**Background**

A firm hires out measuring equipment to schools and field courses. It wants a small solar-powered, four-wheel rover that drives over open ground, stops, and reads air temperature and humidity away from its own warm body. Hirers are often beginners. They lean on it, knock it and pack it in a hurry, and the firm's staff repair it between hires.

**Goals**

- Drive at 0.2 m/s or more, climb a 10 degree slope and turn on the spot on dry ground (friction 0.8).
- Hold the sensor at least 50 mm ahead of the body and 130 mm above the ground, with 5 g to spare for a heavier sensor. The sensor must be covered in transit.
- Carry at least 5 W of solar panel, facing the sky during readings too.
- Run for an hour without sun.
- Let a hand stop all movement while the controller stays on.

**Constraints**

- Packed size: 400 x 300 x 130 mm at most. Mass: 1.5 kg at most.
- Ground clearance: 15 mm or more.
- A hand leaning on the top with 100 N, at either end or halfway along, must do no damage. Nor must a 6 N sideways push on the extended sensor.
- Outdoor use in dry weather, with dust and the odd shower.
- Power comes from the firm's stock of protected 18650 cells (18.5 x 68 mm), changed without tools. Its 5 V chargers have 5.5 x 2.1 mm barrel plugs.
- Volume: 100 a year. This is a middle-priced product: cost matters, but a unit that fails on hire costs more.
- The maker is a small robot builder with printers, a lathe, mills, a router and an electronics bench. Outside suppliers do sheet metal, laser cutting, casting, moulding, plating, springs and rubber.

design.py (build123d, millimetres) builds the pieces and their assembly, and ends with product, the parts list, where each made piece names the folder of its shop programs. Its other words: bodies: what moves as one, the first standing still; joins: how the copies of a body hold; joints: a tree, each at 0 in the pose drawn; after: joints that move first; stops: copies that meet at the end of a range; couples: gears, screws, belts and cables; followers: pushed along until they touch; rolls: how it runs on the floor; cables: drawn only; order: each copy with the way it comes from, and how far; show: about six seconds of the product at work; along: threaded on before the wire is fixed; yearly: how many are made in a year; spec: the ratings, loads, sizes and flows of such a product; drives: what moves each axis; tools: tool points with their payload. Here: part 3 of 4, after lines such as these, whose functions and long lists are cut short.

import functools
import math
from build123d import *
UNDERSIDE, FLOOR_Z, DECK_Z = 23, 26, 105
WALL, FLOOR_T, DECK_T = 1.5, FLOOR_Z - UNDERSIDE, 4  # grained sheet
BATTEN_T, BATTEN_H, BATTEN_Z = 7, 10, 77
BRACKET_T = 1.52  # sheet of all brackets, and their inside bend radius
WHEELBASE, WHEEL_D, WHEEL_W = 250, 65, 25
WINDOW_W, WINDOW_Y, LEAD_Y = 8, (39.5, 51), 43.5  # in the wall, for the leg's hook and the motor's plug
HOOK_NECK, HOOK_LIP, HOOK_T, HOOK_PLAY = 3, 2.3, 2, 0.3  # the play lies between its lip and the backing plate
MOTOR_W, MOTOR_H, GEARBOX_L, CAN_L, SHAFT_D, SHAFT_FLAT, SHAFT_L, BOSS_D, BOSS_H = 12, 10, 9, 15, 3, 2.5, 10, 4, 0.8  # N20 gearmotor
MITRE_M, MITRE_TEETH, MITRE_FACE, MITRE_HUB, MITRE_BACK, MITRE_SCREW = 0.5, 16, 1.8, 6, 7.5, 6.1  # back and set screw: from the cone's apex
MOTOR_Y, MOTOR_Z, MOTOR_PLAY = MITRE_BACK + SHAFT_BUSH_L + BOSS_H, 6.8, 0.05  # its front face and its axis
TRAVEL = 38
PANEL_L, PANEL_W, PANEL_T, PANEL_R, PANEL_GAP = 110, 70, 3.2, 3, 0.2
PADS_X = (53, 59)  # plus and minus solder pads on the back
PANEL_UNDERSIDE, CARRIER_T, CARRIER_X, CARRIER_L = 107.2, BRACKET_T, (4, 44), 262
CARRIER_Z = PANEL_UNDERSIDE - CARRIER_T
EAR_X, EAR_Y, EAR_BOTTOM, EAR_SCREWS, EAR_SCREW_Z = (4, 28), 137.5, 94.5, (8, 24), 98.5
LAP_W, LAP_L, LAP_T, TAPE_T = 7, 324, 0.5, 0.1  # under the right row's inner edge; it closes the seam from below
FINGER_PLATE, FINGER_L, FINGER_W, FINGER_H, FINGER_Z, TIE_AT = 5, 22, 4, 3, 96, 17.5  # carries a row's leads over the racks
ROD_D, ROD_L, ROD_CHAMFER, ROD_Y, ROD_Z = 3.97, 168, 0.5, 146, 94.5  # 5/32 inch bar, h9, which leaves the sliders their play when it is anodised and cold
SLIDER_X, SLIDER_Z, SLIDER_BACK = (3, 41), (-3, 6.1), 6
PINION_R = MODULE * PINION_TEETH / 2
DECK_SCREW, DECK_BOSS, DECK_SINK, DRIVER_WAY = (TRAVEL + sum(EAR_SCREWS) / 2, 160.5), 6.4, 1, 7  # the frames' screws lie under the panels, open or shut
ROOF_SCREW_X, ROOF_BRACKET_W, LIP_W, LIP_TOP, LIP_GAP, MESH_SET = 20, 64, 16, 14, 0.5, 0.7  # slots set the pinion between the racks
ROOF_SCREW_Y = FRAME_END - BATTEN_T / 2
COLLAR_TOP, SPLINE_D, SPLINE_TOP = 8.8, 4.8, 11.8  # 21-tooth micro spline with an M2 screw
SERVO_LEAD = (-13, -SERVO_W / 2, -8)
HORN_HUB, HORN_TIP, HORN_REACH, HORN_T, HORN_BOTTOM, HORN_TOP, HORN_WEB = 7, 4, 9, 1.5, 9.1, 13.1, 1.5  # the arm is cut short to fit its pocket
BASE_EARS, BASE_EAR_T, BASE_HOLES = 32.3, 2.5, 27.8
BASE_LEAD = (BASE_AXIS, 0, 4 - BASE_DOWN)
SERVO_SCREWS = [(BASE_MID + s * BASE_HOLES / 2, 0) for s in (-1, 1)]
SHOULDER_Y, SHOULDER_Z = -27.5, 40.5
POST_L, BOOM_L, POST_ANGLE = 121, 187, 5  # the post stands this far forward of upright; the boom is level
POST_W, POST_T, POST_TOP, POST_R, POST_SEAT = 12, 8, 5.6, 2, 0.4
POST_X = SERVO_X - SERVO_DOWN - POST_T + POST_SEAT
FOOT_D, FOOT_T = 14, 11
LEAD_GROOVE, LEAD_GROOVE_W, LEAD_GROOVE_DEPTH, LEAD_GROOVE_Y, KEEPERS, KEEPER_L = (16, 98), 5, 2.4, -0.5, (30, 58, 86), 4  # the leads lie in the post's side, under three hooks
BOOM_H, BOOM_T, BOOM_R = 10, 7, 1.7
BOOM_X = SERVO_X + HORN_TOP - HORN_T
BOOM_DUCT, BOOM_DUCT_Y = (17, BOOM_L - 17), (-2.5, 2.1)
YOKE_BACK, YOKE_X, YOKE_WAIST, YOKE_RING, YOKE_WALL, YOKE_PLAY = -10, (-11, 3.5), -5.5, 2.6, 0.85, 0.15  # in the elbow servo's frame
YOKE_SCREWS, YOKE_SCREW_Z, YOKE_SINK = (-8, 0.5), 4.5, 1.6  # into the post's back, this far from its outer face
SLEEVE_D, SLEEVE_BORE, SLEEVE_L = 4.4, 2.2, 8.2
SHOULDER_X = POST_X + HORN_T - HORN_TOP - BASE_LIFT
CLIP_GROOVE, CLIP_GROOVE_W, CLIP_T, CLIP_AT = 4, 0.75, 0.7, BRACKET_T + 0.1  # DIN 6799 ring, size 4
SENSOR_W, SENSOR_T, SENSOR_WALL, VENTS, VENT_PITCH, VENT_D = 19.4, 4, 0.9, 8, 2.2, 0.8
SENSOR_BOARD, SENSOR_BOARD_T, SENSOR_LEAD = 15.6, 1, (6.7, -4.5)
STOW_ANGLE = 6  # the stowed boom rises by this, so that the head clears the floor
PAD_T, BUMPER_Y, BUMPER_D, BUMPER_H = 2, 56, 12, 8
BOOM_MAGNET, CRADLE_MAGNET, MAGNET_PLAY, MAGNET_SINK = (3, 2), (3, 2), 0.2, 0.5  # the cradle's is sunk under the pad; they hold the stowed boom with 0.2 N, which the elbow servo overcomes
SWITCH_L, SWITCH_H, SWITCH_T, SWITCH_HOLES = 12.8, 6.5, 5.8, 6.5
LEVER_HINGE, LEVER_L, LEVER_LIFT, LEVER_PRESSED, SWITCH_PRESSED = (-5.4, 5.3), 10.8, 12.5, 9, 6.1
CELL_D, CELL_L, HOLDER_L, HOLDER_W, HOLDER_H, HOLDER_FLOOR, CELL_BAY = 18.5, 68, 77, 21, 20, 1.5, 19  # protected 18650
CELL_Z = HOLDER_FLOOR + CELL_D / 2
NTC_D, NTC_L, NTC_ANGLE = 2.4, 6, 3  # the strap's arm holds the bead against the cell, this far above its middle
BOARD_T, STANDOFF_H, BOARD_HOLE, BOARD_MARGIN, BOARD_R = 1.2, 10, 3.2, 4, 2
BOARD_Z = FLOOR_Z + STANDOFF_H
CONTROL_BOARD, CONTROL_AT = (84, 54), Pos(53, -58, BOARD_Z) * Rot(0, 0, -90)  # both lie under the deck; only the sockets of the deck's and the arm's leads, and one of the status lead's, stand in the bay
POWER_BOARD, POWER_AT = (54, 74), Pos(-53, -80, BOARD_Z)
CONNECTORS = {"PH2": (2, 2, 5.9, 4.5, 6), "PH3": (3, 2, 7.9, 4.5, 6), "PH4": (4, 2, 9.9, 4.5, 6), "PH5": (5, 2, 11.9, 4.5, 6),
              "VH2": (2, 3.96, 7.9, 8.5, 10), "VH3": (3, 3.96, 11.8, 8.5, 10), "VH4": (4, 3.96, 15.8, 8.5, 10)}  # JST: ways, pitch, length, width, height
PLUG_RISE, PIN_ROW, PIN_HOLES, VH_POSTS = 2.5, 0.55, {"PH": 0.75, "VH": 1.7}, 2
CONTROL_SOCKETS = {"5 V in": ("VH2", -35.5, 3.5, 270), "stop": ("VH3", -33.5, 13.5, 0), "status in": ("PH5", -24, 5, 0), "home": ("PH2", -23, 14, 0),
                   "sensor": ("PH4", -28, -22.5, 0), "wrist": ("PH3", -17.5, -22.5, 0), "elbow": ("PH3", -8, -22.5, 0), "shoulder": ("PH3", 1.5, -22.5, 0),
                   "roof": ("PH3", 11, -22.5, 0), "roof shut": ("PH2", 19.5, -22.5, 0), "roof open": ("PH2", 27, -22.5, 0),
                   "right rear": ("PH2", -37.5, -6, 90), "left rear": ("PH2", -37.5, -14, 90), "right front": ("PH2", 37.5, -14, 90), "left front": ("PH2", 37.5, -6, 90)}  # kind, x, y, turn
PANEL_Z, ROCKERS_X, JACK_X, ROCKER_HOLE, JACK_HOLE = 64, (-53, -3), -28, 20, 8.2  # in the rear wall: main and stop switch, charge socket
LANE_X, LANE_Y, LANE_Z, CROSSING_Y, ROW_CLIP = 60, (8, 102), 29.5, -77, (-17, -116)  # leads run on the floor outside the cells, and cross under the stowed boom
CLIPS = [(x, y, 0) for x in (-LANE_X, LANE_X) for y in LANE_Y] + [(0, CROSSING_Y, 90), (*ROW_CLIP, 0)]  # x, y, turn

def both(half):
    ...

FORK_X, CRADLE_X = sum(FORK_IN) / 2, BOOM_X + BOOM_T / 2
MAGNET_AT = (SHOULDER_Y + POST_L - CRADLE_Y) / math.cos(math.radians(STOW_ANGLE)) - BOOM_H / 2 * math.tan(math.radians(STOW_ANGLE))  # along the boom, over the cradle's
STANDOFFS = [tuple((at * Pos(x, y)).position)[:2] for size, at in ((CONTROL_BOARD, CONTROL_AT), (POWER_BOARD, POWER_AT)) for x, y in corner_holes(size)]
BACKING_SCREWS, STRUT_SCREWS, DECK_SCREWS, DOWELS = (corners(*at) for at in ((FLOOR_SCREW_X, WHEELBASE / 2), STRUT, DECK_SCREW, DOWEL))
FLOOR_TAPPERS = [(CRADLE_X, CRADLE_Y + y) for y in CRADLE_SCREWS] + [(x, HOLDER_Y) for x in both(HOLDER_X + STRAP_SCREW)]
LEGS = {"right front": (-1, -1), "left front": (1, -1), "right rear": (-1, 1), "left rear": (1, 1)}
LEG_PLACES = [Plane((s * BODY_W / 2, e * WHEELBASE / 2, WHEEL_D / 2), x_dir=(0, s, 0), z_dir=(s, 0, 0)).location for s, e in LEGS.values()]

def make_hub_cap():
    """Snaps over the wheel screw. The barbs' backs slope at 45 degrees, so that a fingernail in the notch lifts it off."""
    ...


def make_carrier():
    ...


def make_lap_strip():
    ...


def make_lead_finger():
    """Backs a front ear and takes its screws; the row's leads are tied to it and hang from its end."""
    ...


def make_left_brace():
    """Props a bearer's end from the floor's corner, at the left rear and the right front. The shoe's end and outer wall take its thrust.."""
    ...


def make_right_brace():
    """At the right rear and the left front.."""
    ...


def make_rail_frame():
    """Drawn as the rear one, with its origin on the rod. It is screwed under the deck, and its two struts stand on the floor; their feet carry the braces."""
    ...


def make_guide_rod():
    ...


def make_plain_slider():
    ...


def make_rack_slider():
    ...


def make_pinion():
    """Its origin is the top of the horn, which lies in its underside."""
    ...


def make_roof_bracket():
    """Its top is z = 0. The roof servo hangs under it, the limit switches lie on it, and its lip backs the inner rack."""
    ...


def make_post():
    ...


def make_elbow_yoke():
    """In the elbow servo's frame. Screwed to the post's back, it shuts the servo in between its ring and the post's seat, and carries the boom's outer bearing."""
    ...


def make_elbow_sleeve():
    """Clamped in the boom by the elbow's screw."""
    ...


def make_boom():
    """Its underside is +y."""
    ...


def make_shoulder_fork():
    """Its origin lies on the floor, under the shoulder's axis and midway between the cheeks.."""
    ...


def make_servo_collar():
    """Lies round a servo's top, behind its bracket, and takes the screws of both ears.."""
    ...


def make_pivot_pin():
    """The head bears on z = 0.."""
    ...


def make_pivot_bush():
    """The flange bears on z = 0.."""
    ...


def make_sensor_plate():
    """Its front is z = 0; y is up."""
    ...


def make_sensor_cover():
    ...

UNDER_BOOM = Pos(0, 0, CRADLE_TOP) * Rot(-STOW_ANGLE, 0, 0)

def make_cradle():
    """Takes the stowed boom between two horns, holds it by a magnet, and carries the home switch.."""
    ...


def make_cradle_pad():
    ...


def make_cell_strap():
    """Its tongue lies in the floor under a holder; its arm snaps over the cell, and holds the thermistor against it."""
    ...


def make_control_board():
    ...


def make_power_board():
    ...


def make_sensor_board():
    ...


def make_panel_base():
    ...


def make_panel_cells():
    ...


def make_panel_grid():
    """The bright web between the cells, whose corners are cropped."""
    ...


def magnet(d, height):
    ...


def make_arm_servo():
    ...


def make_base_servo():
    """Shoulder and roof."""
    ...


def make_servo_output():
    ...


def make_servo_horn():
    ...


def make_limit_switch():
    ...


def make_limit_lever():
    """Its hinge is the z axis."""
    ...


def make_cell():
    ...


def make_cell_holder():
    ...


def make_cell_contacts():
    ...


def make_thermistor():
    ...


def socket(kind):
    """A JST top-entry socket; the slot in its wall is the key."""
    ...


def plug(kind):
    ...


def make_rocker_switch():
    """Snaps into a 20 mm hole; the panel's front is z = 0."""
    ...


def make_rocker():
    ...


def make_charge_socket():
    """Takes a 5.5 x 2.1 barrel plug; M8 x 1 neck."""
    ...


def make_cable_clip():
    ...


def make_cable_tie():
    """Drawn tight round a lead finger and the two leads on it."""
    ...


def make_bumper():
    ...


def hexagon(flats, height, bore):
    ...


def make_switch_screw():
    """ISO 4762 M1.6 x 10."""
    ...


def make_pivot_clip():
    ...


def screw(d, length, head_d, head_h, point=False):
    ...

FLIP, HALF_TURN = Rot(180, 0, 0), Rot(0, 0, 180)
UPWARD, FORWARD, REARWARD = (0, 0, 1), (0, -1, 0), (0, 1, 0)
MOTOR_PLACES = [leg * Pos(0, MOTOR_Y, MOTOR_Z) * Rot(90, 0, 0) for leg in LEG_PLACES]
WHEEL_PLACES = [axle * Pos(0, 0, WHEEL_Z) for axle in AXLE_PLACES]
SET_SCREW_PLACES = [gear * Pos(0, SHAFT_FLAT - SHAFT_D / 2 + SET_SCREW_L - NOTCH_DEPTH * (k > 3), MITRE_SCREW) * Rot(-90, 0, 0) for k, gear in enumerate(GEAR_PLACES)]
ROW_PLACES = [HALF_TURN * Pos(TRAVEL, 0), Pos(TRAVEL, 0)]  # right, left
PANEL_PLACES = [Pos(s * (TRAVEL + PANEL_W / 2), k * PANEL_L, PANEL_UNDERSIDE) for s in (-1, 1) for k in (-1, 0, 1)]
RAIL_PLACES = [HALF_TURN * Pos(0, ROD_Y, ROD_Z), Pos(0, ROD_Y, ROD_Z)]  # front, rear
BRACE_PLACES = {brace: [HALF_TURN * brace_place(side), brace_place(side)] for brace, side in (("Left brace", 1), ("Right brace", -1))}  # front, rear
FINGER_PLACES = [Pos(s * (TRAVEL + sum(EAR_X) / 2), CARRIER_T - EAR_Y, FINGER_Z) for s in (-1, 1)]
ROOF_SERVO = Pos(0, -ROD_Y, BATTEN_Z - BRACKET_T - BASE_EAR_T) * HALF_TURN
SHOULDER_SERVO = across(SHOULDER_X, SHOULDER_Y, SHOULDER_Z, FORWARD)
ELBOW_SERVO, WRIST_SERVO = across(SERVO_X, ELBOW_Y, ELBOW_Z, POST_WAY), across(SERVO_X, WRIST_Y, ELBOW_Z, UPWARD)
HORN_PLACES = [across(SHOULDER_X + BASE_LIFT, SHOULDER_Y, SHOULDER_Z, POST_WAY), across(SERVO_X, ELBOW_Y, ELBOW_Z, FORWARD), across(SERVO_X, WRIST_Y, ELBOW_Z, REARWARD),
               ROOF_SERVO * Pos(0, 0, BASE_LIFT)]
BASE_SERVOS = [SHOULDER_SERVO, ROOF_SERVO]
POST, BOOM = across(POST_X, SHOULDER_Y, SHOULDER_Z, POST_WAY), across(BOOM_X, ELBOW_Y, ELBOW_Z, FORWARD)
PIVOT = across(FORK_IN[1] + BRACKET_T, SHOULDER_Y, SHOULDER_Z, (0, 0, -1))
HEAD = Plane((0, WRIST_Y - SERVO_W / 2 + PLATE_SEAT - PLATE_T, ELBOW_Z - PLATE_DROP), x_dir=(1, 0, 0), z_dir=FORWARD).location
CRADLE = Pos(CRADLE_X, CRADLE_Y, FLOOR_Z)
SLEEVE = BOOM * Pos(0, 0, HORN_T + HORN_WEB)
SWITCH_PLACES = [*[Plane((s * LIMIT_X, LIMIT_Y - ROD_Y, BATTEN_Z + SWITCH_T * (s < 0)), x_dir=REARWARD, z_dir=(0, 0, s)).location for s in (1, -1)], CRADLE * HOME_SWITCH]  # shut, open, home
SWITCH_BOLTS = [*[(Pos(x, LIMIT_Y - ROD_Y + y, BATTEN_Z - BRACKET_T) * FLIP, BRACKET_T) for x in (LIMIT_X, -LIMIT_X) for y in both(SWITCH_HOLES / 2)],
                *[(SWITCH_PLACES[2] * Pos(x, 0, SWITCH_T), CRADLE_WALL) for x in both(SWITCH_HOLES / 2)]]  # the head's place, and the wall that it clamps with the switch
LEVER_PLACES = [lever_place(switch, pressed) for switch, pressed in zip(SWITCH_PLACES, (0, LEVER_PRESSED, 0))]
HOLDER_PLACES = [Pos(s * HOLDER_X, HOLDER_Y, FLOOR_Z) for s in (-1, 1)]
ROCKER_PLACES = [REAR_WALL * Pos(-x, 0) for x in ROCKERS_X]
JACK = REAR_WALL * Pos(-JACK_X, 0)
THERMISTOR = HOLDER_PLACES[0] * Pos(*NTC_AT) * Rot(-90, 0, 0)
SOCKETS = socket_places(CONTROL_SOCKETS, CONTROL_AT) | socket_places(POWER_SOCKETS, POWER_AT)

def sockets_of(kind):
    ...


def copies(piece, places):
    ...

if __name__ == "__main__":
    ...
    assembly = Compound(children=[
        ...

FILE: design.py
        *copies(make_hub_cap(), [wheel * Pos(0, 0, WHEEL_W) for wheel in WHEEL_PLACES]),  # Hub cap

        *copies(make_panel_base(), PANEL_PLACES),  # Solar panel
        *copies(make_panel_cells(), PANEL_PLACES),  # Solar cells
        *copies(make_panel_grid(), PANEL_PLACES),  # Solar grid
        *copies(make_carrier(), [row * Pos(0, 0, CARRIER_Z) for row in ROW_PLACES]),  # Carrier
        Pos(-TRAVEL, 0, PANEL_UNDERSIDE - TAPE_T - LAP_T) * make_lap_strip(),  # Lap strip-1
        *copies(screw(2.2, 19, 4.2, 1.8, True), [Pos(s * (TRAVEL + x), ROD_Y + SLIDER_BACK, EAR_SCREW_Z) * Rot(-90, 0, 0) for s in (-1, 1) for x in EAR_SCREWS]),  # Ear screw
        *copies(make_lead_finger(), FINGER_PLACES),  # Lead finger
        *copies(screw(2.2, 25, 4.2, 1.8, True), [Pos(s * (TRAVEL + x), EAR_Y - 2 * ROD_Y, EAR_SCREW_Z) * Rot(90, 0, 0) for s in (-1, 1) for x in EAR_SCREWS]),  # Finger screw
        *copies(make_cable_tie(), [finger * Pos(0, TIE_AT) for finger in FINGER_PLACES]),  # Cable tie
        *copies(screw(2.2, 9.5, 4.2, 1.8, True), [Pos(*at, DECK_Z - DECK_SINK) for at in DECK_SCREWS]),  # Frame screw
        *copies(make_rail_frame(), RAIL_PLACES),  # Rail frame
        *copies(make_left_brace(), BRACE_PLACES["Left brace"]),  # Left brace
        *copies(make_right_brace(), BRACE_PLACES["Right brace"]),  # Right brace
        *copies(make_guide_rod(), [rail * Rot(0, 90, 0) for rail in RAIL_PLACES]),  # Guide rod
        *copies(make_rack_slider(), [Pos(0, -ROD_Y, ROD_Z) * row for row in ROW_PLACES]),  # Rack slider
        *copies(make_plain_slider(), [Pos(x, ROD_Y, ROD_Z) for x in (-TRAVEL - sum(SLIDER_X), TRAVEL)]),  # Plain slider
        Pos(0, -ROD_Y, BATTEN_Z) * make_roof_bracket(),  # Roof bracket-1
        *copies(screw(2.2, 19, 4.2, 1.8, True), [Pos(x, -ROOF_SCREW_Y, BATTEN_Z - BRACKET_T) * FLIP for x in both(ROOF_SCREW_X)]),  # Bracket screw
        HORN_PLACES[3] * Pos(0, 0, HORN_TOP) * make_pinion(),  # Pinion-1

        *copies(make_base_servo(), BASE_SERVOS),  # Base servo
        *copies(make_servo_output(), HORN_PLACES[::3]),  # Base servo output
        *copies(make_arm_servo(), [ELBOW_SERVO, WRIST_SERVO]),  # Arm servo
        *copies(make_servo_output(), HORN_PLACES[1:3]),  # Arm servo output
        *copies(make_servo_horn(), HORN_PLACES),  # Horn
        *copies(screw(2, 6, 4, 1.6), [horn * Pos(0, 0, HORN_TOP + HORN_WEB) for horn in HORN_PLACES[:1] + HORN_PLACES[2:]]),  # Horn screw
        *copies(screw(1.7, 9.5, 3.2, 1.4, True), [servo * Pos(*at) * FLIP for servo in BASE_SERVOS for at in SERVO_SCREWS]),  # Servo screw
        *copies(make_servo_collar(), [servo * Pos(0, 0, BASE_EAR_T + BRACKET_T) for servo in BASE_SERVOS]),  # Servo collar
        Pos(FORK_X, SHOULDER_Y, FLOOR_Z) * make_shoulder_fork(),  # Shoulder fork-1
        PIVOT * make_pivot_pin(),  # Pivot pin-1
        PIVOT * Pos(0, 0, -CLIP_AT - CLIP_T) * Rot(0, 0, 90) * make_pivot_clip(),  # Pivot clip-1
        POST * Pos(0, 0, FOOT_T) * make_pivot_bush(),  # Pivot bush-1
        POST * make_post(),  # Post-1
        ELBOW_SERVO * make_elbow_yoke(),  # Elbow yoke-1
        *copies(screw(2.2, 9.5, 4.2, 1.8, True), [POST * Location((POST_L + x, YOKE_BACK + YOKE_SINK, YOKE_SCREW_Z), (90, 0, 0)) for x in YOKE_SCREWS]),  # Yoke screw
        SLEEVE * make_elbow_sleeve(),  # Elbow sleeve-1
        SLEEVE * Pos(0, 0, SLEEVE_L) * screw(2, 14, 4, 1.6),  # Elbow screw-1
        BOOM * make_boom(),  # Boom-1
        BOOM * Location((MAGNET_AT, BOOM_H / 2, BOOM_T / 2), (90, 0, 0)) * magnet(*BOOM_MAGNET),  # Boom magnet-1
        HEAD * make_sensor_plate(),  # Sensor plate-1
        HEAD * make_sensor_board(),  # Sensor board-1
        HEAD * make_sensor_cover(),  # Sensor cover-1
        CRADLE * make_cradle(),  # Cradle-1
        CRADLE * UNDER_BOOM * Pos(0, 0, -PAD_T) * make_cradle_pad(),  # Cradle pad-1
        CRADLE * UNDER_BOOM * Pos(0, 0, -PAD_T - MAGNET_SINK) * FLIP * magnet(*CRADLE_MAGNET),  # Cradle magnet-1
        Pos(POST_X + POST_T / 2, BUMPER_Y, FLOOR_Z) * FLIP * make_bumper(),  # Bumper-1
        *copies(make_limit_switch(), SWITCH_PLACES),  # Limit switch
        *copies(make_limit_lever(), LEVER_PLACES),  # Limit lever
        *copies(make_switch_screw(), [head for head, _ in SWITCH_BOLTS]),  # Switch screw
        *copies(hexagon(3.2, 1.3, 1.6), [head * FLIP * Pos(0, 0, SWITCH_T + wall) for head, wall in SWITCH_BOLTS]),  # Switch nut

        *copies(make_cell_holder(), HOLDER_PLACES),  # Cell holder
        *copies(make_cell_contacts(), HOLDER_PLACES),  # Cell contacts
        *copies(make_cell(), [holder * Pos(0, HOLDER_L / 2 - 2.5 - CELL_L, CELL_Z) * Rot(-90, 0, 0) for holder in HOLDER_PLACES]),  # Cell
        *copies(make_cell_strap(), [HOLDER_PLACES[0], HOLDER_PLACES[1] * HALF_TURN]),  # Cell strap
        *copies(screw(2.2, 9.5, 4.2, 1.8, True), [Pos(*at, UNDERSIDE) * FLIP for at in FLOOR_TAPPERS]),  # Fitting screw
        THERMISTOR * make_thermistor(),  # Thermistor-1
        *copies(hexagon(5.5, STANDOFF_H, 3), [Pos(*at, FLOOR_Z) for at in STANDOFFS]),  # Standoff
        CONTROL_AT * make_control_board(),  # Control board-1
        POWER_AT * make_power_board(),  # Power board-1
        *copies(screw(3, 5, 5.7, 1.65), [Pos(*at, BOARD_Z + BOARD_T) for at in STANDOFFS]),  # Board screw
        *copies(socket("PH2"), sockets_of("PH2")),  # PH2 socket
        *copies(socket("PH3"), sockets_of("PH3")),  # PH3 socket
        *copies(socket("PH4"), sockets_of("PH4")),  # PH4 socket
        *copies(socket("PH5"), sockets_of("PH5")),  # PH5 socket
        *copies(socket("VH2"), sockets_of("VH2")),  # VH2 socket
        *copies(socket("VH3"), sockets_of("VH3")),  # VH3 socket
        *copies(socket("VH4"), sockets_of("VH4")),  # VH4 socket
        *copies(plug("PH2"), sockets_of("PH2")),  # PH2 plug
        *copies(plug("PH3"), sockets_of("PH3")),  # PH3 plug
        *copies(plug("PH4"), sockets_of("PH4")),  # PH4 plug
        *copies(plug("PH5"), sockets_of("PH5")),  # PH5 plug
        *copies(plug("VH2"), sockets_of("VH2")),  # VH2 plug
        *copies(plug("VH3"), sockets_of("VH3")),  # VH3 plug
        *copies(plug("VH4"), sockets_of("VH4")),  # VH4 plug
        *copies(make_rocker_switch(), ROCKER_PLACES),  # Rocker switch
        ROCKER_PLACES[0] * Rot(10, 0, 0) * make_rocker(),  # Main rocker-1
        ROCKER_PLACES[1] * Rot(10, 0, 0) * make_rocker(),  # Stop rocker-1
        JACK * make_charge_socket(),  # Charge socket-1
        JACK * Pos(0, 0, -WALL) * FLIP * hexagon(10, 2, 8),  # Charge socket nut-1
        *copies(make_cable_clip(), [Pos(x, y, FLOOR_Z) * Rot(0, 0, turn) for x, y, turn in CLIPS]),  # Cable clip
    ])



THIN, FLAT, HEAVY = 0.9, 1.1, 1.8  # 26 AWG, the thickness of a three- or four-wire ribbon, and 18 AWG
BEND = 3.2  # radius, in diameters
LOOM_Z = 53  # the level of the leads above the plugs
POLES = {-1: "red plastic", 1: "black plastic"}


def on(body, *points, place=Location()):
    return [(body, (place * Pos(*at)).position) for at in points]


def lead(d, finish, corners):
    """A cable from the corners of its way, each a body and a point; the corners are rounded."""
    ways = [(b - a).normalized() for (_, a), (_, b) in zip(corners, corners[1:])]
    through = [(*corners[0], ways[0])]
    for (body, at), before, after in zip(corners[1:], ways, ways[1:]):
        reach = BEND * d * math.tan(math.radians(before.get_angle(after) / 2))
        through += [(body, at - before * reach, before), (body, at + after * reach, after)]
    through.append((*corners[-1], ways[-1]))
    return {"d": d, "finish": finish, "through": [[body, [round(v, 3) for v in at], [round(v, 4) for v in to]] for body, at, to in through]}


def twin(d, route, *args):
    """A red and a black wire; the route is told which of the two it lays."""
    return [lead(d, finish, route(pole, *args)) for pole, finish in POLES.items()]


def ribbon(corners, cores=3):
    return lead(FLAT, "black plastic", corners) | {"cores": cores}


def beside(pole, d, *points):
    """Corners that the two wires of a pair share; each keeps to its own side of them."""
    return on("body", *[[v + 0.4 * d * pole for v in at] for at in points])


def into_plug(name, z, pole=0):
    """The last two corners of a lead that comes along at height z and goes down into its plug. Red, the plus wire, always goes to pin 1, and black to pin 2, at the other end."""
    kind, place = SOCKETS[name]
    ways, pitch, _, _, high = CONNECTORS[kind]
    mouth = (place * Pos(pole * (ways - 1) * pitch / 2, 0, high + PLUG_RISE - 1)).position
    return on("body", (mouth.X, mouth.Y, z + pole * pitch / 4), mouth)


def to_plug(pole, d, name, *points):
    """By these corners, and on at the height of the last into a plug."""
    return beside(pole, d, *points) + into_plug(name, points[-1][2], pole)


MOTOR_WAYS = {"right front": [(-78, -125, 42), (-62, -134, LANE_Z), (39, -134, LANE_Z), (39, -106, LANE_Z), (39, -106, LOOM_Z)],
              "left front": [(78, -125, LOOM_Z)],
              "right rear": [(-78, 125, 42), (-62, 118, LANE_Z), (LANE_X - 1, 118, LANE_Z), (LANE_X - 1, -1, LANE_Z), (47, -9, 42), (47, -9, LOOM_Z)],
              "left rear": [(78, 125, 42), (LANE_X - 3.5, 114, 33), (LANE_X - 3.5, 108, LANE_Z), (LANE_X - 3.5, 0, LANE_Z), (39, -11, 38), (39, -11, LOOM_Z)]}


def motor_route(pole, name, leg):
    out = on("body", (pole * 4, MOTOR_Y + GEARBOX_L + CAN_L + 2.5, MOTOR_Z), (pole / 2, LEAD_Y, 5), (pole / 2, LEAD_Y, -10), place=leg)
    return out + to_plug(pole, THIN, name, *MOTOR_WAYS[name])


def pad(pole, side, k):
    return side * (TRAVEL + PADS_X[pole > 0]), k * PANEL_L, PANEL_UNDERSIDE - THIN / 2


def panel_link(pole, row, side, k):
    """From one panel's pad to the next one's."""
    return on(row, pad(pole, side, k), pad(pole, side, k + 1))


def roof_route(pole, row, side):
    """Under the panels to the carrier's front ear, down the slit beside it, along the lead finger, and in a free length, which is longest with the roof open, to a clip on the floor."""
    x, _, z = start = pad(pole, side, -1)
    y, drop, off = -EAR_Y + 1.2 - pole / 2, side * (TRAVEL + EAR_X[1] + 1.2), pole / 2
    finger, level, end = side * (TRAVEL + sum(EAR_X) / 2 + off), FINGER_Z + FINGER_H / 2 + 0.5, FINGER_L - EAR_Y + 5
    hang = on(row, start, (x, y, z), (drop, y, z), (drop, y, level + 0.6 - 1.2 * off), (drop, -127 + off, level + 0.6 - 1.2 * off), (finger, -123 + off, level),
              (finger, end, level), (finger, end, 86))
    slot, rise = ROW_CLIP[0] + 1.5 * side, SOCKETS[row][1].position.Y - 1
    loop = [(24, -122, 52), (14, -127, 36), (slot, -127, LANE_Z)] if side > 0 else [(-30, -123, 58), (slot, -129, 44), (slot, -129, LANE_Z)]
    return hang + to_plug(pole, THIN, row, *loop, (slot, rise, LANE_Z), (-21, rise, 40), (-21, rise, LOOM_Z))


def down_the_post(k, name):
    """The k-th of the arm's three ribbons: into the post's groove, down it, and out along the shoulder's axis."""
    y, (start, end), bed, out = LEAD_GROOVE_Y + 1.3 * (k - 1), LEAD_GROOVE, POST_T - LEAD_GROOVE_DEPTH + 0.8, POST_T + 11
    post = on("post", (end + 1, y, POST_T + 1.4), (end - 6, y, bed), (start + 7, y, bed), (12, y, POST_T + 3.4), (9, y, out), (0, y, out), place=POST)
    level, along = LOOM_Z - 1 + 1.5 * k, SHOULDER_Y - y
    return post + on("body", (23, along, SHOULDER_Z), (23, along, level)) + into_plug(name, level)


def along_the_boom(k):
    """The k-th of the head's two ribbons: a slack belly behind the wrist, in at the boom's side, along its duct, out to the elbow's axis, and round the yoke to the post."""
    y, z, (start, end), over = sum(BOOM_DUCT_Y) / 2 + 0.7 * (1 - 2 * k), BOOM_T / 2, BOOM_DUCT, BOOM_T + 7.4 + 1.2 * k
    boom = on("boom", (end - 8, 3 - 6 * k, -13 - 6 * k), (end - 4, y, -3), (end - 4, y, z), (start + 7, y, z), (start - 1, y, BOOM_T + 3), (7, y, over), (2.5, y, over), place=BOOM)
    x, back, turn = POST_L - 2 - 1.3 * k, YOKE_BACK - 1.2, BOOM_X - POST_X + over
    return boom + on("post", (x, -4, turn), (x, back, turn), (x, back, POST_T + 3.5 + 1.2 * k), (POST_L - 14, back, POST_T + 2.5 + 1.2 * k), (POST_L - 19, -5 + 1.3 * k, POST_T + 2 + 1.2 * k), place=POST)


def from_servo(body, place):
    x, y, z = SERVO_LEAD
    return on(body, SERVO_LEAD, (x, y - 5, z), place=place)


def from_base_servo(place):
    x, y, z = BASE_LEAD
    return on("body", BASE_LEAD, (x + 6, y, z), place=place)


def terminal(pole, switch, out=0):
    """On a lever switch's common or make terminal, or this far beyond it."""
    return on("body", (-2.54 + 2.54 * pole, -4.5 - out, SWITCH_T / 2), place=switch)


def limit_route(pole, name, switch, slot):
    """Off the roof bracket's side, down to the floor, and along the control board's edge."""
    way_out = terminal(pole, switch) + terminal(pole, switch, 6)
    x, rise = way_out[-1][1].X, SOCKETS[name][1].position.Y
    return way_out + to_plug(pole, THIN, name, (x, -138, 34), (slot, -138 + 10 * (x > 0), 32), (slot, rise, 32), (23.5, rise, 42), (23.5, rise, LOOM_Z))


def home_route(pole):
    start = terminal(pole, SWITCH_PLACES[2])
    _, y, z = start[0][1]
    return start + on("body", (CRADLE_X, y, z - 8)) + to_plug(pole, THIN, "home", (32, -42, 32), (70, -28, 32), (70, -11, 32), (70, -11, 62), (72, -30, 62))


def cell_route(pole, name, holder, way):
    """From a holder's tag, outward clear of the cell, and forward."""
    y, side = -pole * (HOLDER_L / 2 - 1.7), math.copysign(1, holder.position.X)
    rise = on("body", (0, y, HOLDER_H + 2), (0, y, HOLDER_H + 9 + pole), (side * (16 + pole), y, HOLDER_H + 9 + pole), place=holder)
    return rise + to_plug(pole, HEAVY, name, *way)


CELL_WAYS = {"right cell": [(-51, -18, 55), (-72, -40, 60)],
             "left cell": [(52, -12, 52), (52, -12, 33), (44, -40, 30), (44, CROSSING_Y - 3.4, LANE_Z), (-19, CROSSING_Y - 3.4, LANE_Z), (-19, CROSSING_Y - 3.4, 60)]}


def thermistor_route(pole):
    x, y, z = THERMISTOR.position
    start = on("body", (x, y + NTC_L / 2, z + pole / 2), (x, y + NTC_L / 2 + 5, z + pole / 2))
    return start + to_plug(pole, THIN, "thermistor", (-56, y + 8, z), (-56, 20, LANE_Z), (-56, 0, LANE_Z), (-78, -34, 40), (-78, -36, LOOM_Z))


ROCKER_WAYS = {"main": [(-53, 140, 42), (-LANE_X, 124, LANE_Z), (-LANE_X, -30, LANE_Z), (-LANE_X, -30, 58)],
               "stop": [(-3, 140, 42), (10, 128, 31), (LANE_X + 3, 128, 31), (LANE_X + 3, 110, LANE_Z), (LANE_X + 3, -6, LANE_Z), (LANE_X + 5, -6, 58)]}


def rocker_route(pole, name, place):
    return on("body", (0, 3.5 * pole, -22), (0, 3.5 * pole, -35.5 - pole), place=place) + to_plug(pole, HEAVY, name, *ROCKER_WAYS[name])


def charge_route(pole):
    start = on("body", (0, 1.5 * pole, -13), (0, 1.5 * pole, -24 - pole), place=JACK)
    return start + to_plug(pole, THIN, "charge", (JACK_X, 151, 36), (-64, 142, 33), (-64, 112, LANE_Z), (-64, -122, LANE_Z), (-64, -122, LOOM_Z))


def link_route(pole):
    """From the power board under the stowed boom and the control board."""
    return into_plug("5 V out", 58, pole)[::-1] + to_plug(pole, HEAVY, "5 V in", (-19, CROSSING_Y + 1, 58), (-19, CROSSING_Y + 1, LANE_Z), (38, CROSSING_Y + 1, LANE_Z), (57, -50, 33),
                                                          (57, -10, 33), (57, -10, 59))


SIDES = {"right roof": -1, "left roof": 1}
# The servos' and the sensor's leads are made to length and plugged before they are laid: every way is open along its side, and a leg's plug passes the wall's window.
CABLES = [
    *[wire for name, leg in zip(LEGS, LEG_PLACES) for wire in twin(THIN, motor_route, name, leg)],
    *[wire for row, side in SIDES.items() for wire in twin(THIN, roof_route, row, side) + twin(THIN, panel_link, row, side, -1) + twin(THIN, panel_link, row, side, 0)],
    ribbon(on("head", (*SENSOR_LEAD, 0), (*SENSOR_LEAD, -15), place=HEAD) + along_the_boom(0) + down_the_post(0, "sensor"), 4),
    ribbon(from_servo("head", WRIST_SERVO) + along_the_boom(1) + down_the_post(1, "wrist")),
    ribbon(from_servo("post", ELBOW_SERVO) + on("post", (POST_L - 20, -8, POST_T + 5.5), place=POST) + down_the_post(2, "elbow")),
    ribbon(from_base_servo(SHOULDER_SERVO) + on("body", (SHOULDER_X + BASE_LEAD[2], -40, 31), (-38, -56, 31), (-10, -70, 33), (4, -70, 34), (23.5, -70, 34), (23.5, -70, 55))
           + into_plug("shoulder", 55)),
    ribbon(from_base_servo(ROOF_SERVO) + on("body", (-12, -ROD_Y, 34), (17, -124, 34), (17, -76, 34), (23.5, -74, 44), (23.5, -74, LOOM_Z)) + into_plug("roof", LOOM_Z)),
    ribbon(into_plug("status out", 55)[::-1] + on("body", (-21, -66, 55), (-21, -66, 33), (-10, CROSSING_Y + 4, LANE_Z), (34, CROSSING_Y + 4, LANE_Z), (50, -50, LANE_Z), (50, -14, LANE_Z),
                                                  (61, -13, 42), (61, -13, 63)) + into_plug("status in", 63), 4),
    *twin(THIN, limit_route, "roof shut", SWITCH_PLACES[0], 20), *twin(THIN, limit_route, "roof open", SWITCH_PLACES[1], 22.5), *twin(THIN, home_route),
    *[wire for (name, way), holder in zip(CELL_WAYS.items(), HOLDER_PLACES) for wire in twin(HEAVY, cell_route, name, holder, way)], *twin(THIN, thermistor_route),
    *[wire for name, place in zip(ROCKER_WAYS, ROCKER_PLACES) for wire in twin(HEAVY, rocker_route, name, place)], *twin(THIN, charge_route), *twin(HEAVY, link_route),
]


def names(piece, *numbers):
    return [f"{piece}-{n}" for n in numbers]


def every(piece, count):
    return names(piece, *range(1, count + 1))


def made(folder, material, finish):
    return {"folder": folder, "material": material, "finish": finish}


def bought(name, material, finish, grams, **more):
    return {"bought": name, "material": material, "finish": finish, "grams": grams, **more}


def thread(male, d, pitch, start, end):
    return {"male": male, "d": d, "pitch": pitch, "from": [0, 0, start], "to": [0, 0, end]}


def point(place, x=0, y=0, z=0):
    return [round(v, 3) for v in (place * Pos(x, y, z)).position]


def way(place, x=0, y=0, z=1):
    return [round(b - a, 4) for a, b in zip(place.position, (place * Pos(x, y, z)).position)]


def put(what, side=None, travel=30, **more):
    step = {"put": [what] if isinstance(what, str) else what, **more}
    return step | {"from": list(side), "travel": travel} if side else step


def group(name, *steps):
    return {"group": name, "steps": list(steps)}


def connector(name, part):
    """The copy that is the socket or the plug of this connection."""
    kind = SOCKETS[name][0]
    return f"{kind} {part}-{[n for n in SOCKETS if SOCKETS[n][0] == kind].index(name) + 1}"


ABOVE, BELOW, LEFT, RIGHT = (0, 0, 1), (0, 0, -1), (1, 0, 0), (-1, 0, 0)
BLACK = "#1c1c1e plastic"
PANEL = "small solar panel 5 V 1 W, 110 x 70, epoxy, with blocking diode"
GEARMOTOR = "micro metal gear motor N20, high power, 298:1, 6 V, 100 rpm, 0.39 N m and 1.6 A stalled"
ARM_SERVO, BASE_SERVO = "hobby servo micro 12 g, metal gears, 5 V 0.8 A, 0.18 N m, lead to length", "hobby servo micro 14 g, MG92B, metal gears, 5 V 1 A, 0.3 N m"
LIMIT_SWITCH, ROCKER_SWITCH = "subminiature microswitch with lever, 13 x 6, 1 A, light action 0.25 N", "round rocker switch, hole 20, on-off, 10 A"
HOLDER, JACK_NAME = "battery holder 1 x 18650, 77 x 21 x 20, 3.7 V 5 A", "DC barrel socket, panel 5.5 x 2.1, M8, 5 V 2 A"
NOSE_BEARING = "ball bearing 693ZZ, 3 x 8 x 4, shielded"
SPLINE_THREAD = [thread(False, 2, 0.4, SPLINE_TOP, SPLINE_TOP - 4.5)]
WHEELS = list(enumerate(LEGS.items(), 1))
ROWS = {row: n for n, row in enumerate(SIDES, 1)}
SERVO_TURN = round(math.degrees(TRAVEL / PINION_R), 2)
SHOULDER_DOWN = 90 + POST_ANGLE
ELBOW_FOLDED = STOW_ANGLE - SHOULDER_DOWN
LEVERS = ["shut lever", "open lever", "home lever"]
BAY_PLUGS = ["right roof", "left roof", "roof", "roof shut", "roof open", "shoulder", "elbow", "wrist", "sensor"]  # of the deck and the arm


def leg_steps(n, leg, side):
    outside, inside = (side, 0, 0), (-side, 0, 0)
    return [group(f"{leg} motor", put([f"Gearmotor-{n}", f"Gearmotor shaft-{n}"]), put(f"Shaft bush-{n}", BELOW), put(f"Mitre gear-{n}", BELOW),  # pushed home on the bush
                  put(f"Set screw-{n}", way(SET_SCREW_PLACES[n - 1]), 10)),
            group(f"{leg} cover", put(f"Leg cover-{n}"), put(f"Motor pad-{n}", outside, 10)),
            group(f"{leg} leg", put(f"Leg housing-{n}"),
                  put([f"Bearing outer ring-{n}", f"Bearing inner ring-{n}"], inside),
                  put([f"Nose bearing outer ring-{n}", f"Nose bearing inner ring-{n}"], outside),
                  put(f"Axle-{n}", outside), put(f"Mitre gear-{n + 4}", inside), put(f"Set screw-{n + 4}", BELOW, 10), put(f"@{leg} motor", inside), put(f"@{leg} cover", inside)),
            group(f"{leg} backing", put(f"Backing plate-{n}"), put(f"Clinch nut-{n}", ABOVE, 10)),
            put(f"@{leg} backing", ABOVE, 80), put(f"Floor screw-{n}", BELOW),
            put(f"@{leg} leg", path=[[0, 0, -HOOK_LIP - 0.3], [30 * side, 0, 0]]), put(names("Leg screw", 2 * n - 1, 2 * n), outside)]


def wheel_steps(n, leg, side):
    outside = (side, 0, 0)
    return [group(f"{leg} wheel", put(f"Rim-{n}"), put(f"Tyre-{n}", outside)),
            put(f"@{leg} wheel", outside), put(f"Wheel screw-{n}", outside), put(f"Hub cap-{n}", outside)]

def panel_names(k):
    return [f"Solar panel-{k}", f"Solar cells-{k}", f"Solar grid-{k}"]


def carrier_steps(n):
    return [put(f"Carrier-{n}", ABOVE), put(f"Lead finger-{n}", REARWARD, 15), put(names("Finger screw", 2 * n - 1, 2 * n), FORWARD, 50), put(names("Ear screw", 2 * n - 1, 2 * n), REARWARD, 50)]


def board_steps(board, sockets):
    return group(board, put(f"{board.capitalize()}-1"), put([connector(name, "socket") for name in sockets], ABOVE))


product = {
    "name": "Solar rover",
    "yearly": 100,
    "pieces": {
        "Shell": made("shell", "ABS", "white plastic"),
        "Floor": made("floor", "ABS", "white plastic"),
        "Deck": made("deck", "ABS", "white plastic"),
        "Side batten": made("side_batten", "teak", "teak"),
        "Deck bearer": made("deck_bearer", "teak", "teak"),
        "End batten": made("end_batten", "teak", "teak"),
        "Leg housing": made("leg_housing", "PA12", BLACK),
        "Leg cover": made("leg_cover", "PA12", BLACK),
        "Backing plate": made("backing_plate", "aluminium 5052-H32", "aluminium"),
        "Axle": made("axle", "stainless steel 303", "stainless steel"),
        "Rim": made("rim", "PA12", "#d8d400 plastic"),
        "Hub cap": made("hub_cap", "PA12", "#d8d400 plastic"),
        "Carrier": made("carrier", "aluminium 5052-H32", "black anodised aluminium"),
        "Lap strip": made("lap_strip", "PET", BLACK),
        "Rail frame": made("rail_frame", "PA12", BLACK),
        "Left brace": made("left_brace", "PA12", BLACK),
        "Right brace": made("right_brace", "PA12", BLACK),
        "Lead finger": made("lead_finger", "PA12", BLACK),
        "Guide rod": made("guide_rod", "aluminium 6061-T6", "black anodised aluminium"),
        "Rack slider": made("rack_slider", "PA12", BLACK),
        "Plain slider": made("plain_slider", "PA12", BLACK),
        "Pinion": made("pinion", "PA12", "white plastic"),
        "Roof bracket": made("roof_bracket", "aluminium 5052-H32", "aluminium"),
        "Shoulder fork": made("shoulder_fork", "aluminium 5052-H32", "black anodised aluminium"),
        "Servo collar": made("servo_collar", "PA12", BLACK),
        "Pivot pin": made("pivot_pin", "stainless steel 303", "stainless steel"),
        "Pivot bush": made("pivot_bush", "acetal (POM)", "white plastic"),
        "Post": made("post", "PA12", "#2c2c2e plastic"),
        "Elbow yoke": made("elbow_yoke", "PA12", BLACK),
        "Elbow sleeve": made("elbow_sleeve", "stainless steel 303", "stainless steel"),
        "Boom": made("boom", "PA12", "#2c2c2e plastic"),
        "Sensor plate": made("sensor_plate", "PA12", BLACK),
        "Sensor cover": made("sensor_cover", "resin", "white plastic"),
        "Cradle": made("cradle", "PA12", BLACK),
        "Cradle pad": made("cradle_pad", "foam", "dark grey foam"),
        "Cell strap": made("cell_strap", "PA12", BLACK),
        "Control board": made("control_board", "FR4", "green"),
        "Power board": made("power_board", "FR4", "green"),
        "Sensor board": made("sensor_board", "FR4", "green"),
        "Solar panel": bought(PANEL, "fibreglass and epoxy", BLACK, 24),
        "Solar cells": bought(PANEL, "silicon", "#7a7cc4 plastic", 3.5),
        "Solar grid": bought(PANEL, "tinned copper", "white paint", 0.5),
        "Gearmotor": bought(GEARMOTOR, "steel", "zinc steel", 8.5),
        "Gearmotor shaft": bought(GEARMOTOR, "steel", "steel", 1.5),
        "Mitre gear": bought("mitre gear, module 0.5, 16 teeth, 3 mm D bore, tapped M2 for a set screw", "steel", "steel", 0.9,
                             threads=[{"male": False, "d": 2, "pitch": 0.4, "from": [0, MITRE_HUB / 2, MITRE_SCREW], "to": [0, SHAFT_FLAT - SHAFT_D / 2, MITRE_SCREW]}]),
        "Shaft bush": bought("flanged plain bush 3 x 4.5 x 5, flange 7.5, plastic", "filled pa6 with solid lubricant", "dark grey plastic", 0.09),
        "Motor pad": bought("self-adhesive EPDM foam tape 6 x 1.5, 13 long", "foam", "dark grey foam", 0.02),
        "Tyre": bought("rubber tyre for 1:10 model cars, 65 x 25, for 52 mm rims, block tread", "rubber", "black rubber", 18),
        "Bearing outer ring": {"bought": "BEARING 683"},
        "Bearing inner ring": {"bought": "BEARING 683"},
        "Nose bearing outer ring": bought(NOSE_BEARING, "steel", "steel", 0.65),
        "Nose bearing inner ring": bought(NOSE_BEARING, "steel", "steel", 0.2),
        "Boom magnet": {"bought": "MAGNET 3x2"},
        "Cradle magnet": {"bought": "MAGNET 3x2"},
        "Base servo": bought(BASE_SERVO, "pa6, glass-filled", BLACK, 13.1),
        "Base servo output": bought(BASE_SERVO, "brass", "brass", 0.7, threads=SPLINE_THREAD),
        "Arm servo": bought(ARM_SERVO, "pa6, glass-filled", BLACK, 11.3),
        "Arm servo output": bought(ARM_SERVO, "brass", "brass", 0.7, threads=SPLINE_THREAD),
        "Horn": bought("single-arm horn for a 21-tooth micro spline", "pa6", BLACK, 0.2),
        "Limit switch": bought(LIMIT_SWITCH, "pbt", BLACK, 0.5),
        "Limit lever": bought(LIMIT_SWITCH, "stainless steel 301", "stainless steel", 0.1),
        "Cell": bought("lithium-ion cell 18650, 3.7 V 2.5 Ah, with protection circuit", "steel", "yellow plastic", 45),
        "Cell holder": bought(HOLDER, "abs", BLACK, 6.8),
        "Cell contacts": bought(HOLDER, "spring steel, nickel plated", "nickel", 0.7, flexible=True),
        "Thermistor": bought("NTC thermistor 10 k, epoxy bead", "epoxy", BLACK, 0.1),
        "Rocker switch": bought(ROCKER_SWITCH, "pa6", BLACK, 4.1),
        "Main rocker": bought(ROCKER_SWITCH, "pc", BLACK, 1.6),
        "Stop rocker": bought(ROCKER_SWITCH, "pc", "red plastic", 1.6),
        "Charge socket": bought(JACK_NAME, "brass, nickel-plated", "nickel", 2.5, threads=[thread(True, 8, 1, 0, -8)]),
        "Charge socket nut": bought(JACK_NAME, "brass, nickel-plated", "nickel", 0.6, threads=[thread(False, 8, 1, 0, 2)]),
        **{f"{kind} {part}": bought(f"JST {kind[:2]} {part}, {ways} ways, {10 if kind[:2] == 'VH' else 2} A", "pa6", "white plastic", round(long * wide * high / 1200, 2))
           for kind, (ways, _, long, wide, high) in CONNECTORS.items() for part in ("socket", "plug")},
        "Cable clip": bought("self-adhesive cable clip 13 x 8", "pa6", "white plastic", 0.3),
        "Standoff": bought("hexagon standoff M3 x 10, female-female, 5.5 across flats, nylon", "pa66", "white plastic", 0.22, threads=[thread(False, 3, 0.5, 0, STANDOFF_H)]),
        "Cable tie": bought("cable tie 2.5 x 100, nylon, 80 N", "pa66", BLACK, 0.15, flexible=True),
        "Bumper": {"bought": "FOOT 12x8"},
        "Insert": {"bought": "INSERT M3x4"},
        "Pivot clip": {"bought": "DIN6799 4"},
        "Clinch nut": {"bought": "CLINCH M3"},
        "Floor screw": {"bought": "ISO7380 M3x8"},
        "Board screw": {"bought": "ISO7380 M3x5"},
        "Wheel screw": {"bought": "ISO7045 M2x6"},
        "Horn screw": {"bought": "ISO7045 M2x6"},
        "Servo screw": {"bought": "TAPPING 1.7x9.5"},
        "Elbow screw": {"bought": "ISO7045 M2x14", "finish": "blackened steel"},
        "Yoke screw": {"bought": "TAPPING 2.2x9.5", "finish": "blackened steel"},
        "Set screw": {"bought": "ISO4026 M2x2"},
        "Leg screw": {"bought": "TAPPING 2.2x19", "finish": "blackened steel"},
        "Ear screw": {"bought": "TAPPING 2.2x19", "finish": "blackened steel"},
        "Finger screw": {"bought": "TAPPING 2.2x25"},
        "Frame screw": {"bought": "TAPPING 2.2x9.5"},
        "Bracket screw": {"bought": "TAPPING 2.2x19"},
        "Fitting screw": {"bought": "TAPPING 2.2x9.5"},
        "Switch screw": {"bought": "ISO4762 M1.6x10"},
        "Switch nut": {"bought": "ISO4032 M1.6"},
    },
    "bodies": {
        "body": ["Shell-1"],
        **{f"{leg} wheel": [f"{piece}-{n}" for piece in ("Axle", "Rim", "Tyre", "Wheel screw", "Hub cap")] + [f"Mitre gear-{n + 4}", f"Set screw-{n + 4}"] + [f"Bearing inner ring-{n}", f"Nose bearing inner ring-{n}"]
           for n, (leg, _) in WHEELS},
        **{f"{leg} motor": [f"Gearmotor shaft-{n}", f"Mitre gear-{n}", f"Set screw-{n}"] for n, (leg, _) in WHEELS},
        **{row: [f"{piece}-{n}" for piece in ("Carrier", "Rack slider", "Plain slider", "Lead finger", "Cable tie")] + names("Ear screw", 2 * n - 1, 2 * n) + names("Finger screw", 2 * n - 1, 2 * n)
           + [c for k in range(3 * n - 2, 3 * n + 1) for c in panel_names(k)] + ["Lap strip-1"] * (n == 1) for row, n in ROWS.items()},
        "pinion": ["Pinion-1", "Base servo output-2", "Horn-4", "Horn screw-3"],
        "post": ["Post-1", "Pivot bush-1", "Base servo output-1", "Horn-1", "Horn screw-1", "Arm servo-1", "Elbow yoke-1", *every("Yoke screw", 2)],
        "boom": ["Boom-1", *names("Arm servo output", 1, 2), *names("Horn", 2, 3), "Elbow sleeve-1", "Elbow screw-1", "Horn screw-2", "Boom magnet-1"],
        "head": ["Arm servo-2", "Sensor plate-1", "Sensor board-1", "Sensor cover-1"],
        **{lever: [f"Limit lever-{n}"] for n, lever in enumerate(LEVERS, 1)},
    },
    "joins": [
        ["Floor-1", "Shell-1", "glue"],  # ABS on ABS, with solvent cement
        *[[batten, "Shell-1", "glue"] for batten in every("Side batten", 2)],  # the teak is degreased and bedded in elastic MS polymer, which follows the wall in the heat; its film is not drawn
        *[[bearer, "Deck-1", "glue"] for bearer in every("Deck bearer", 2)],  # in MS polymer too, against the seat's shoulder; the braces' shoes centre it while this is wet, and stay dry themselves
        *[[f"{brace}-{n}", f"Rail frame-{n}", "glue"] for brace in BRACE_PLACES for n in (1, 2)],  # epoxy, which sets with the frame on the deck and the bearer in the shoe
        *[join for n in (1, 2) for join in ([f"Cell holder-{n}", "Floor-1", "glue"], [f"End batten-{n}", f"Rail frame-{n}", "glue"], [f"Guide rod-{n}", f"Rail frame-{n}", "glue"],
                                             [f"Cable tie-{n}", f"Lead finger-{n}", "tie"])],
        *[[f"Insert-{n}", f"Rail frame-{(n + 1) // 2}", "press"] for n in range(1, 5)],  # knurled, and melted in with a hot iron
        *[[f"Clinch nut-{n}", f"Backing plate-{n}" if n <= 4 else "Shoulder fork-1", "press"] for n in range(1, 7)],
        *[[f"{outer}-{n}", f"Leg housing-{n}", "glue"] for outer in ("Bearing outer ring", "Nose bearing outer ring") for n in range(1, 5)],
        *[join for n in range(1, 5) for join in ([f"Motor pad-{n}", f"Leg cover-{n}", "glue"], [f"Hub cap-{n}", f"Rim-{n}", "snap"])],
        *[[f"Tyre-{n}", f"Rim-{n}", "snap"] for n in range(1, 5)],  # stretched over the beads, and tight on the rim
        *[[f"Wheel screw-{n}", f"Axle-{n}", "glue"] for n in range(1, 5)],  # a weak thread locker, which a driver undoes
        *[[*pair, "glue"] for pair in zip(["Elbow screw-1", *every("Horn screw", 3)], ["Arm servo output-1", "Base servo output-1", "Arm servo output-2", "Base servo output-2"])],  # thread locker too
        *[[f"Solar panel-{k}", f"Carrier-{(k + 2) // 3}", "glue"] for k in range(1, 7)],  # the tape is not drawn
        *[["Lap strip-1", panel, "glue"] for panel in every("Solar panel", 3)],
        *[[upper, lower, "glue"] for k in range(1, 7) for lower, upper in zip(panel_names(k), panel_names(k)[1:])],  # potted in epoxy as sold
        ["Pivot bush-1", "Post-1", "press"], ["Pivot clip-1", "Pivot pin-1", "snap"],  # the clip also bars the bush's way out
        *[[piece, "Sensor plate-1", "glue"] for piece in ("Arm servo-2", "Sensor board-1", "Sensor cover-1")],  # the servo by its whole side with servo tape, which can be cut through
        ["Arm servo-1", "Elbow yoke-1", "glue"],  # silicone on its side takes up the play; ring, back and seat carry the load
        ["Boom magnet-1", "Boom-1", "glue"], ["Cradle magnet-1", "Cradle-1", "glue"], *[[f"Cell-{n}", f"Cell strap-{n}", "snap"] for n in (1, 2)],
        ["Cradle pad-1", "Cradle-1", "glue"], ["Thermistor-1", "Cell strap-1", "glue"], *[[piece, "Floor-1", "glue"] for piece in every("Cable clip", len(CLIPS)) + ["Bumper-1"]],
        *[[switch, "Shell-1", "snap"] for switch in every("Rocker switch", 2)],
        *[[connector(name, "socket"), "Control board-1" if name in CONTROL_SOCKETS else "Power board-1", "solder"] for name in SOCKETS],
        *[[connector(name, "plug"), connector(name, "socket"), "press"] for name in SOCKETS],  # held by JST's own lock, and unplugged by hand
    ],
    "joints": [
        *[{"name": f"{leg} wheel", "type": "hinge", "on": "body", "moves": f"{leg} wheel", "at": point(WHEEL_PLACES[n - 1]), "axis": LEFT} for n, (leg, _) in WHEELS],
        *[{"name": f"{leg} motor", "type": "hinge", "on": "body", "moves": f"{leg} motor", "at": point(MOTOR_PLACES[n - 1]), "axis": ABOVE} for n, (leg, _) in WHEELS],
        {"name": "shoulder", "type": "hinge", "on": "body", "moves": "post", "at": point(POST), "axis": RIGHT, "range": [0, SHOULDER_DOWN]},
        # The elbow folds fully only with the shoulder down, and rises past 25 only with it up; the controller keeps to both, and "after" says only the first
        {"name": "elbow", "type": "hinge", "on": "post", "moves": "boom", "at": point(BOOM), "axis": RIGHT, "range": [ELBOW_FOLDED, ELBOW_FOLDED + 150], "after": {"shoulder": SHOULDER_DOWN}},
        {"name": "wrist", "type": "hinge", "on": "boom", "moves": "head", "at": point(WRIST_SERVO), "axis": RIGHT, "range": [-80, 80]},
        {"name": "roof", "type": "hinge", "on": "body", "moves": "pinion", "at": point(ROOF_SERVO), "axis": BELOW, "range": [0, SERVO_TURN], "after": {"shoulder": SHOULDER_DOWN, "elbow": ELBOW_FOLDED}},
        *[{"name": row, "type": "slide", "on": "body", "moves": row, "at": [s * (TRAVEL + sum(SLIDER_X) / 2), -ROD_Y, ROD_Z], "axis": [-s, 0, 0], "range": [0, TRAVEL]}
          for row, s in zip(ROWS, (-1, 1))],
        *[{"name": lever, "type": "hinge", "on": "body", "moves": lever, "at": point(place), "axis": way(place, z=-1), "range": [-pressed, 10.5 - pressed]}
          for lever, place, pressed in zip(LEVERS, LEVER_PLACES, (0, LEVER_PRESSED, 0))],
    ],
    "stops": [{"joint": row, "at": at, "between": [f"Rack slider-{n}", "Rail frame-1"]} for row, n in ROWS.items() for at in (0, TRAVEL)],
    "couples": [
        *[{"follows": f"{leg} motor", "drive": f"{leg} wheel", "ratio": -side, "between": [f"Mitre gear-{n}", f"Mitre gear-{n + 4}"]} for n, (leg, (side, _)) in WHEELS],
        *[{"follows": row, "drive": "roof", "ratio": TRAVEL / SERVO_TURN, "between": [f"Rack slider-{n}", "Pinion-1"]} for row, n in ROWS.items()],
    ],
    "followers": [{"joint": lever, "between": [f"Limit lever-{n}", other], "toward": -1} for n, (lever, other) in enumerate(zip(LEVERS, ("Rack slider-1", "Rack slider-1", "Boom-1")), 1)],
    "drives": [
        # After the mitre gears the motor gives 0.235 N m an ampere over its idle 0.07 A: rated at 0.4 A, peak at the drivers' limit of 0.75 A, which spares the gearbox.
        *[{"joint": f"{leg} wheel", "by": [f"Gearmotor-{n}", f"Gearmotor shaft-{n}"], "rated": 0.078, "peak": 0.16, "speed": 498} for n, (leg, _) in WHEELS],
        {"joint": "shoulder", "by": ["Base servo-1", "Base servo output-1"], "rated": 0.1, "peak": 0.3, "speed": 60},
        {"joint": "elbow", "by": ["Arm servo-1", "Arm servo output-1"], "rated": 0.06, "peak": 0.18, "speed": 60},
        {"joint": "wrist", "by": ["Arm servo-2", "Arm servo output-2"], "rated": 0.06, "peak": 0.18, "speed": 500},
        {"joint": "roof", "by": ["Base servo-2", "Base servo output-2"], "rated": 0.1, "peak": 0.3, "speed": 160},
    ],
    "tools": [{"on": "Sensor cover-1", "at": point(HEAD, z=SENSOR_T), "payload_kg": 0.005}],
    "rolls": {"along": FORWARD, "wheels": [[f"{leg} wheel", f"Tyre-{n}"] for n, (leg, _) in WHEELS]},
    # Supply rails and what they feed, all:
    #   sun, 5 V 1.2 A: six panels in parallel, each with its diode (roof leads), or 5 V from the charge socket (charge leads) -> 1 A charger, watched by the thermistor,
    #     and through a diode straight to the main switch, so that a charge ends though the rover runs.
    #   cells, 3.7 V 5 Ah, 7 A peak: two protected cells in parallel (cell leads) -> 7.5 A fuse -> ideal diode -> main switch (main leads) -> step-up converter.
    #   5 V, 3 A steady and 4.5 A peak: the converter -> cut-off, open below 3.2 V at the cells and shut again from 3.6 V -> link leads -> control board.
    #     The ESP32 reads cells, sun and charger (four-wire status lead), and stows the arm and shuts the roof at 3.4 V. The wheels and the arm never run together.
    #   drives, 5 V: the 5 V rail -> stop switch (stop leads) -> two DRV8847, one bridge for each gearmotor (limited to 0.75 A, which the ESP32 reads; motor leads),
    #     and a switch of the ESP32's -> a 1 A resettable fuse each -> the four servos (three-wire leads, with their pulses from the ESP32 and a potentiometer inside each).
    #   logic, 3.3 V 0.5 A: a regulator ahead of the stop switch -> ESP32 with its radio, the SHT31 on the head (four-wire sensor lead), and three lever switches (switch leads).
    "cables": CABLES,
    "order": [
        # The tub, open from above
        put("Floor-1"), put("Shell-1", ABOVE, 10), put(every("Side batten", 2), ABOVE),
        *[step for n, (leg, (side, _)) in WHEELS for step in leg_steps(n, leg, side)],
        put(["Rocker switch-1", "Main rocker-1"], REARWARD), put(["Rocker switch-2", "Stop rocker-1"], REARWARD), put("Charge socket-1", REARWARD), put("Charge socket nut-1", FORWARD, 15),
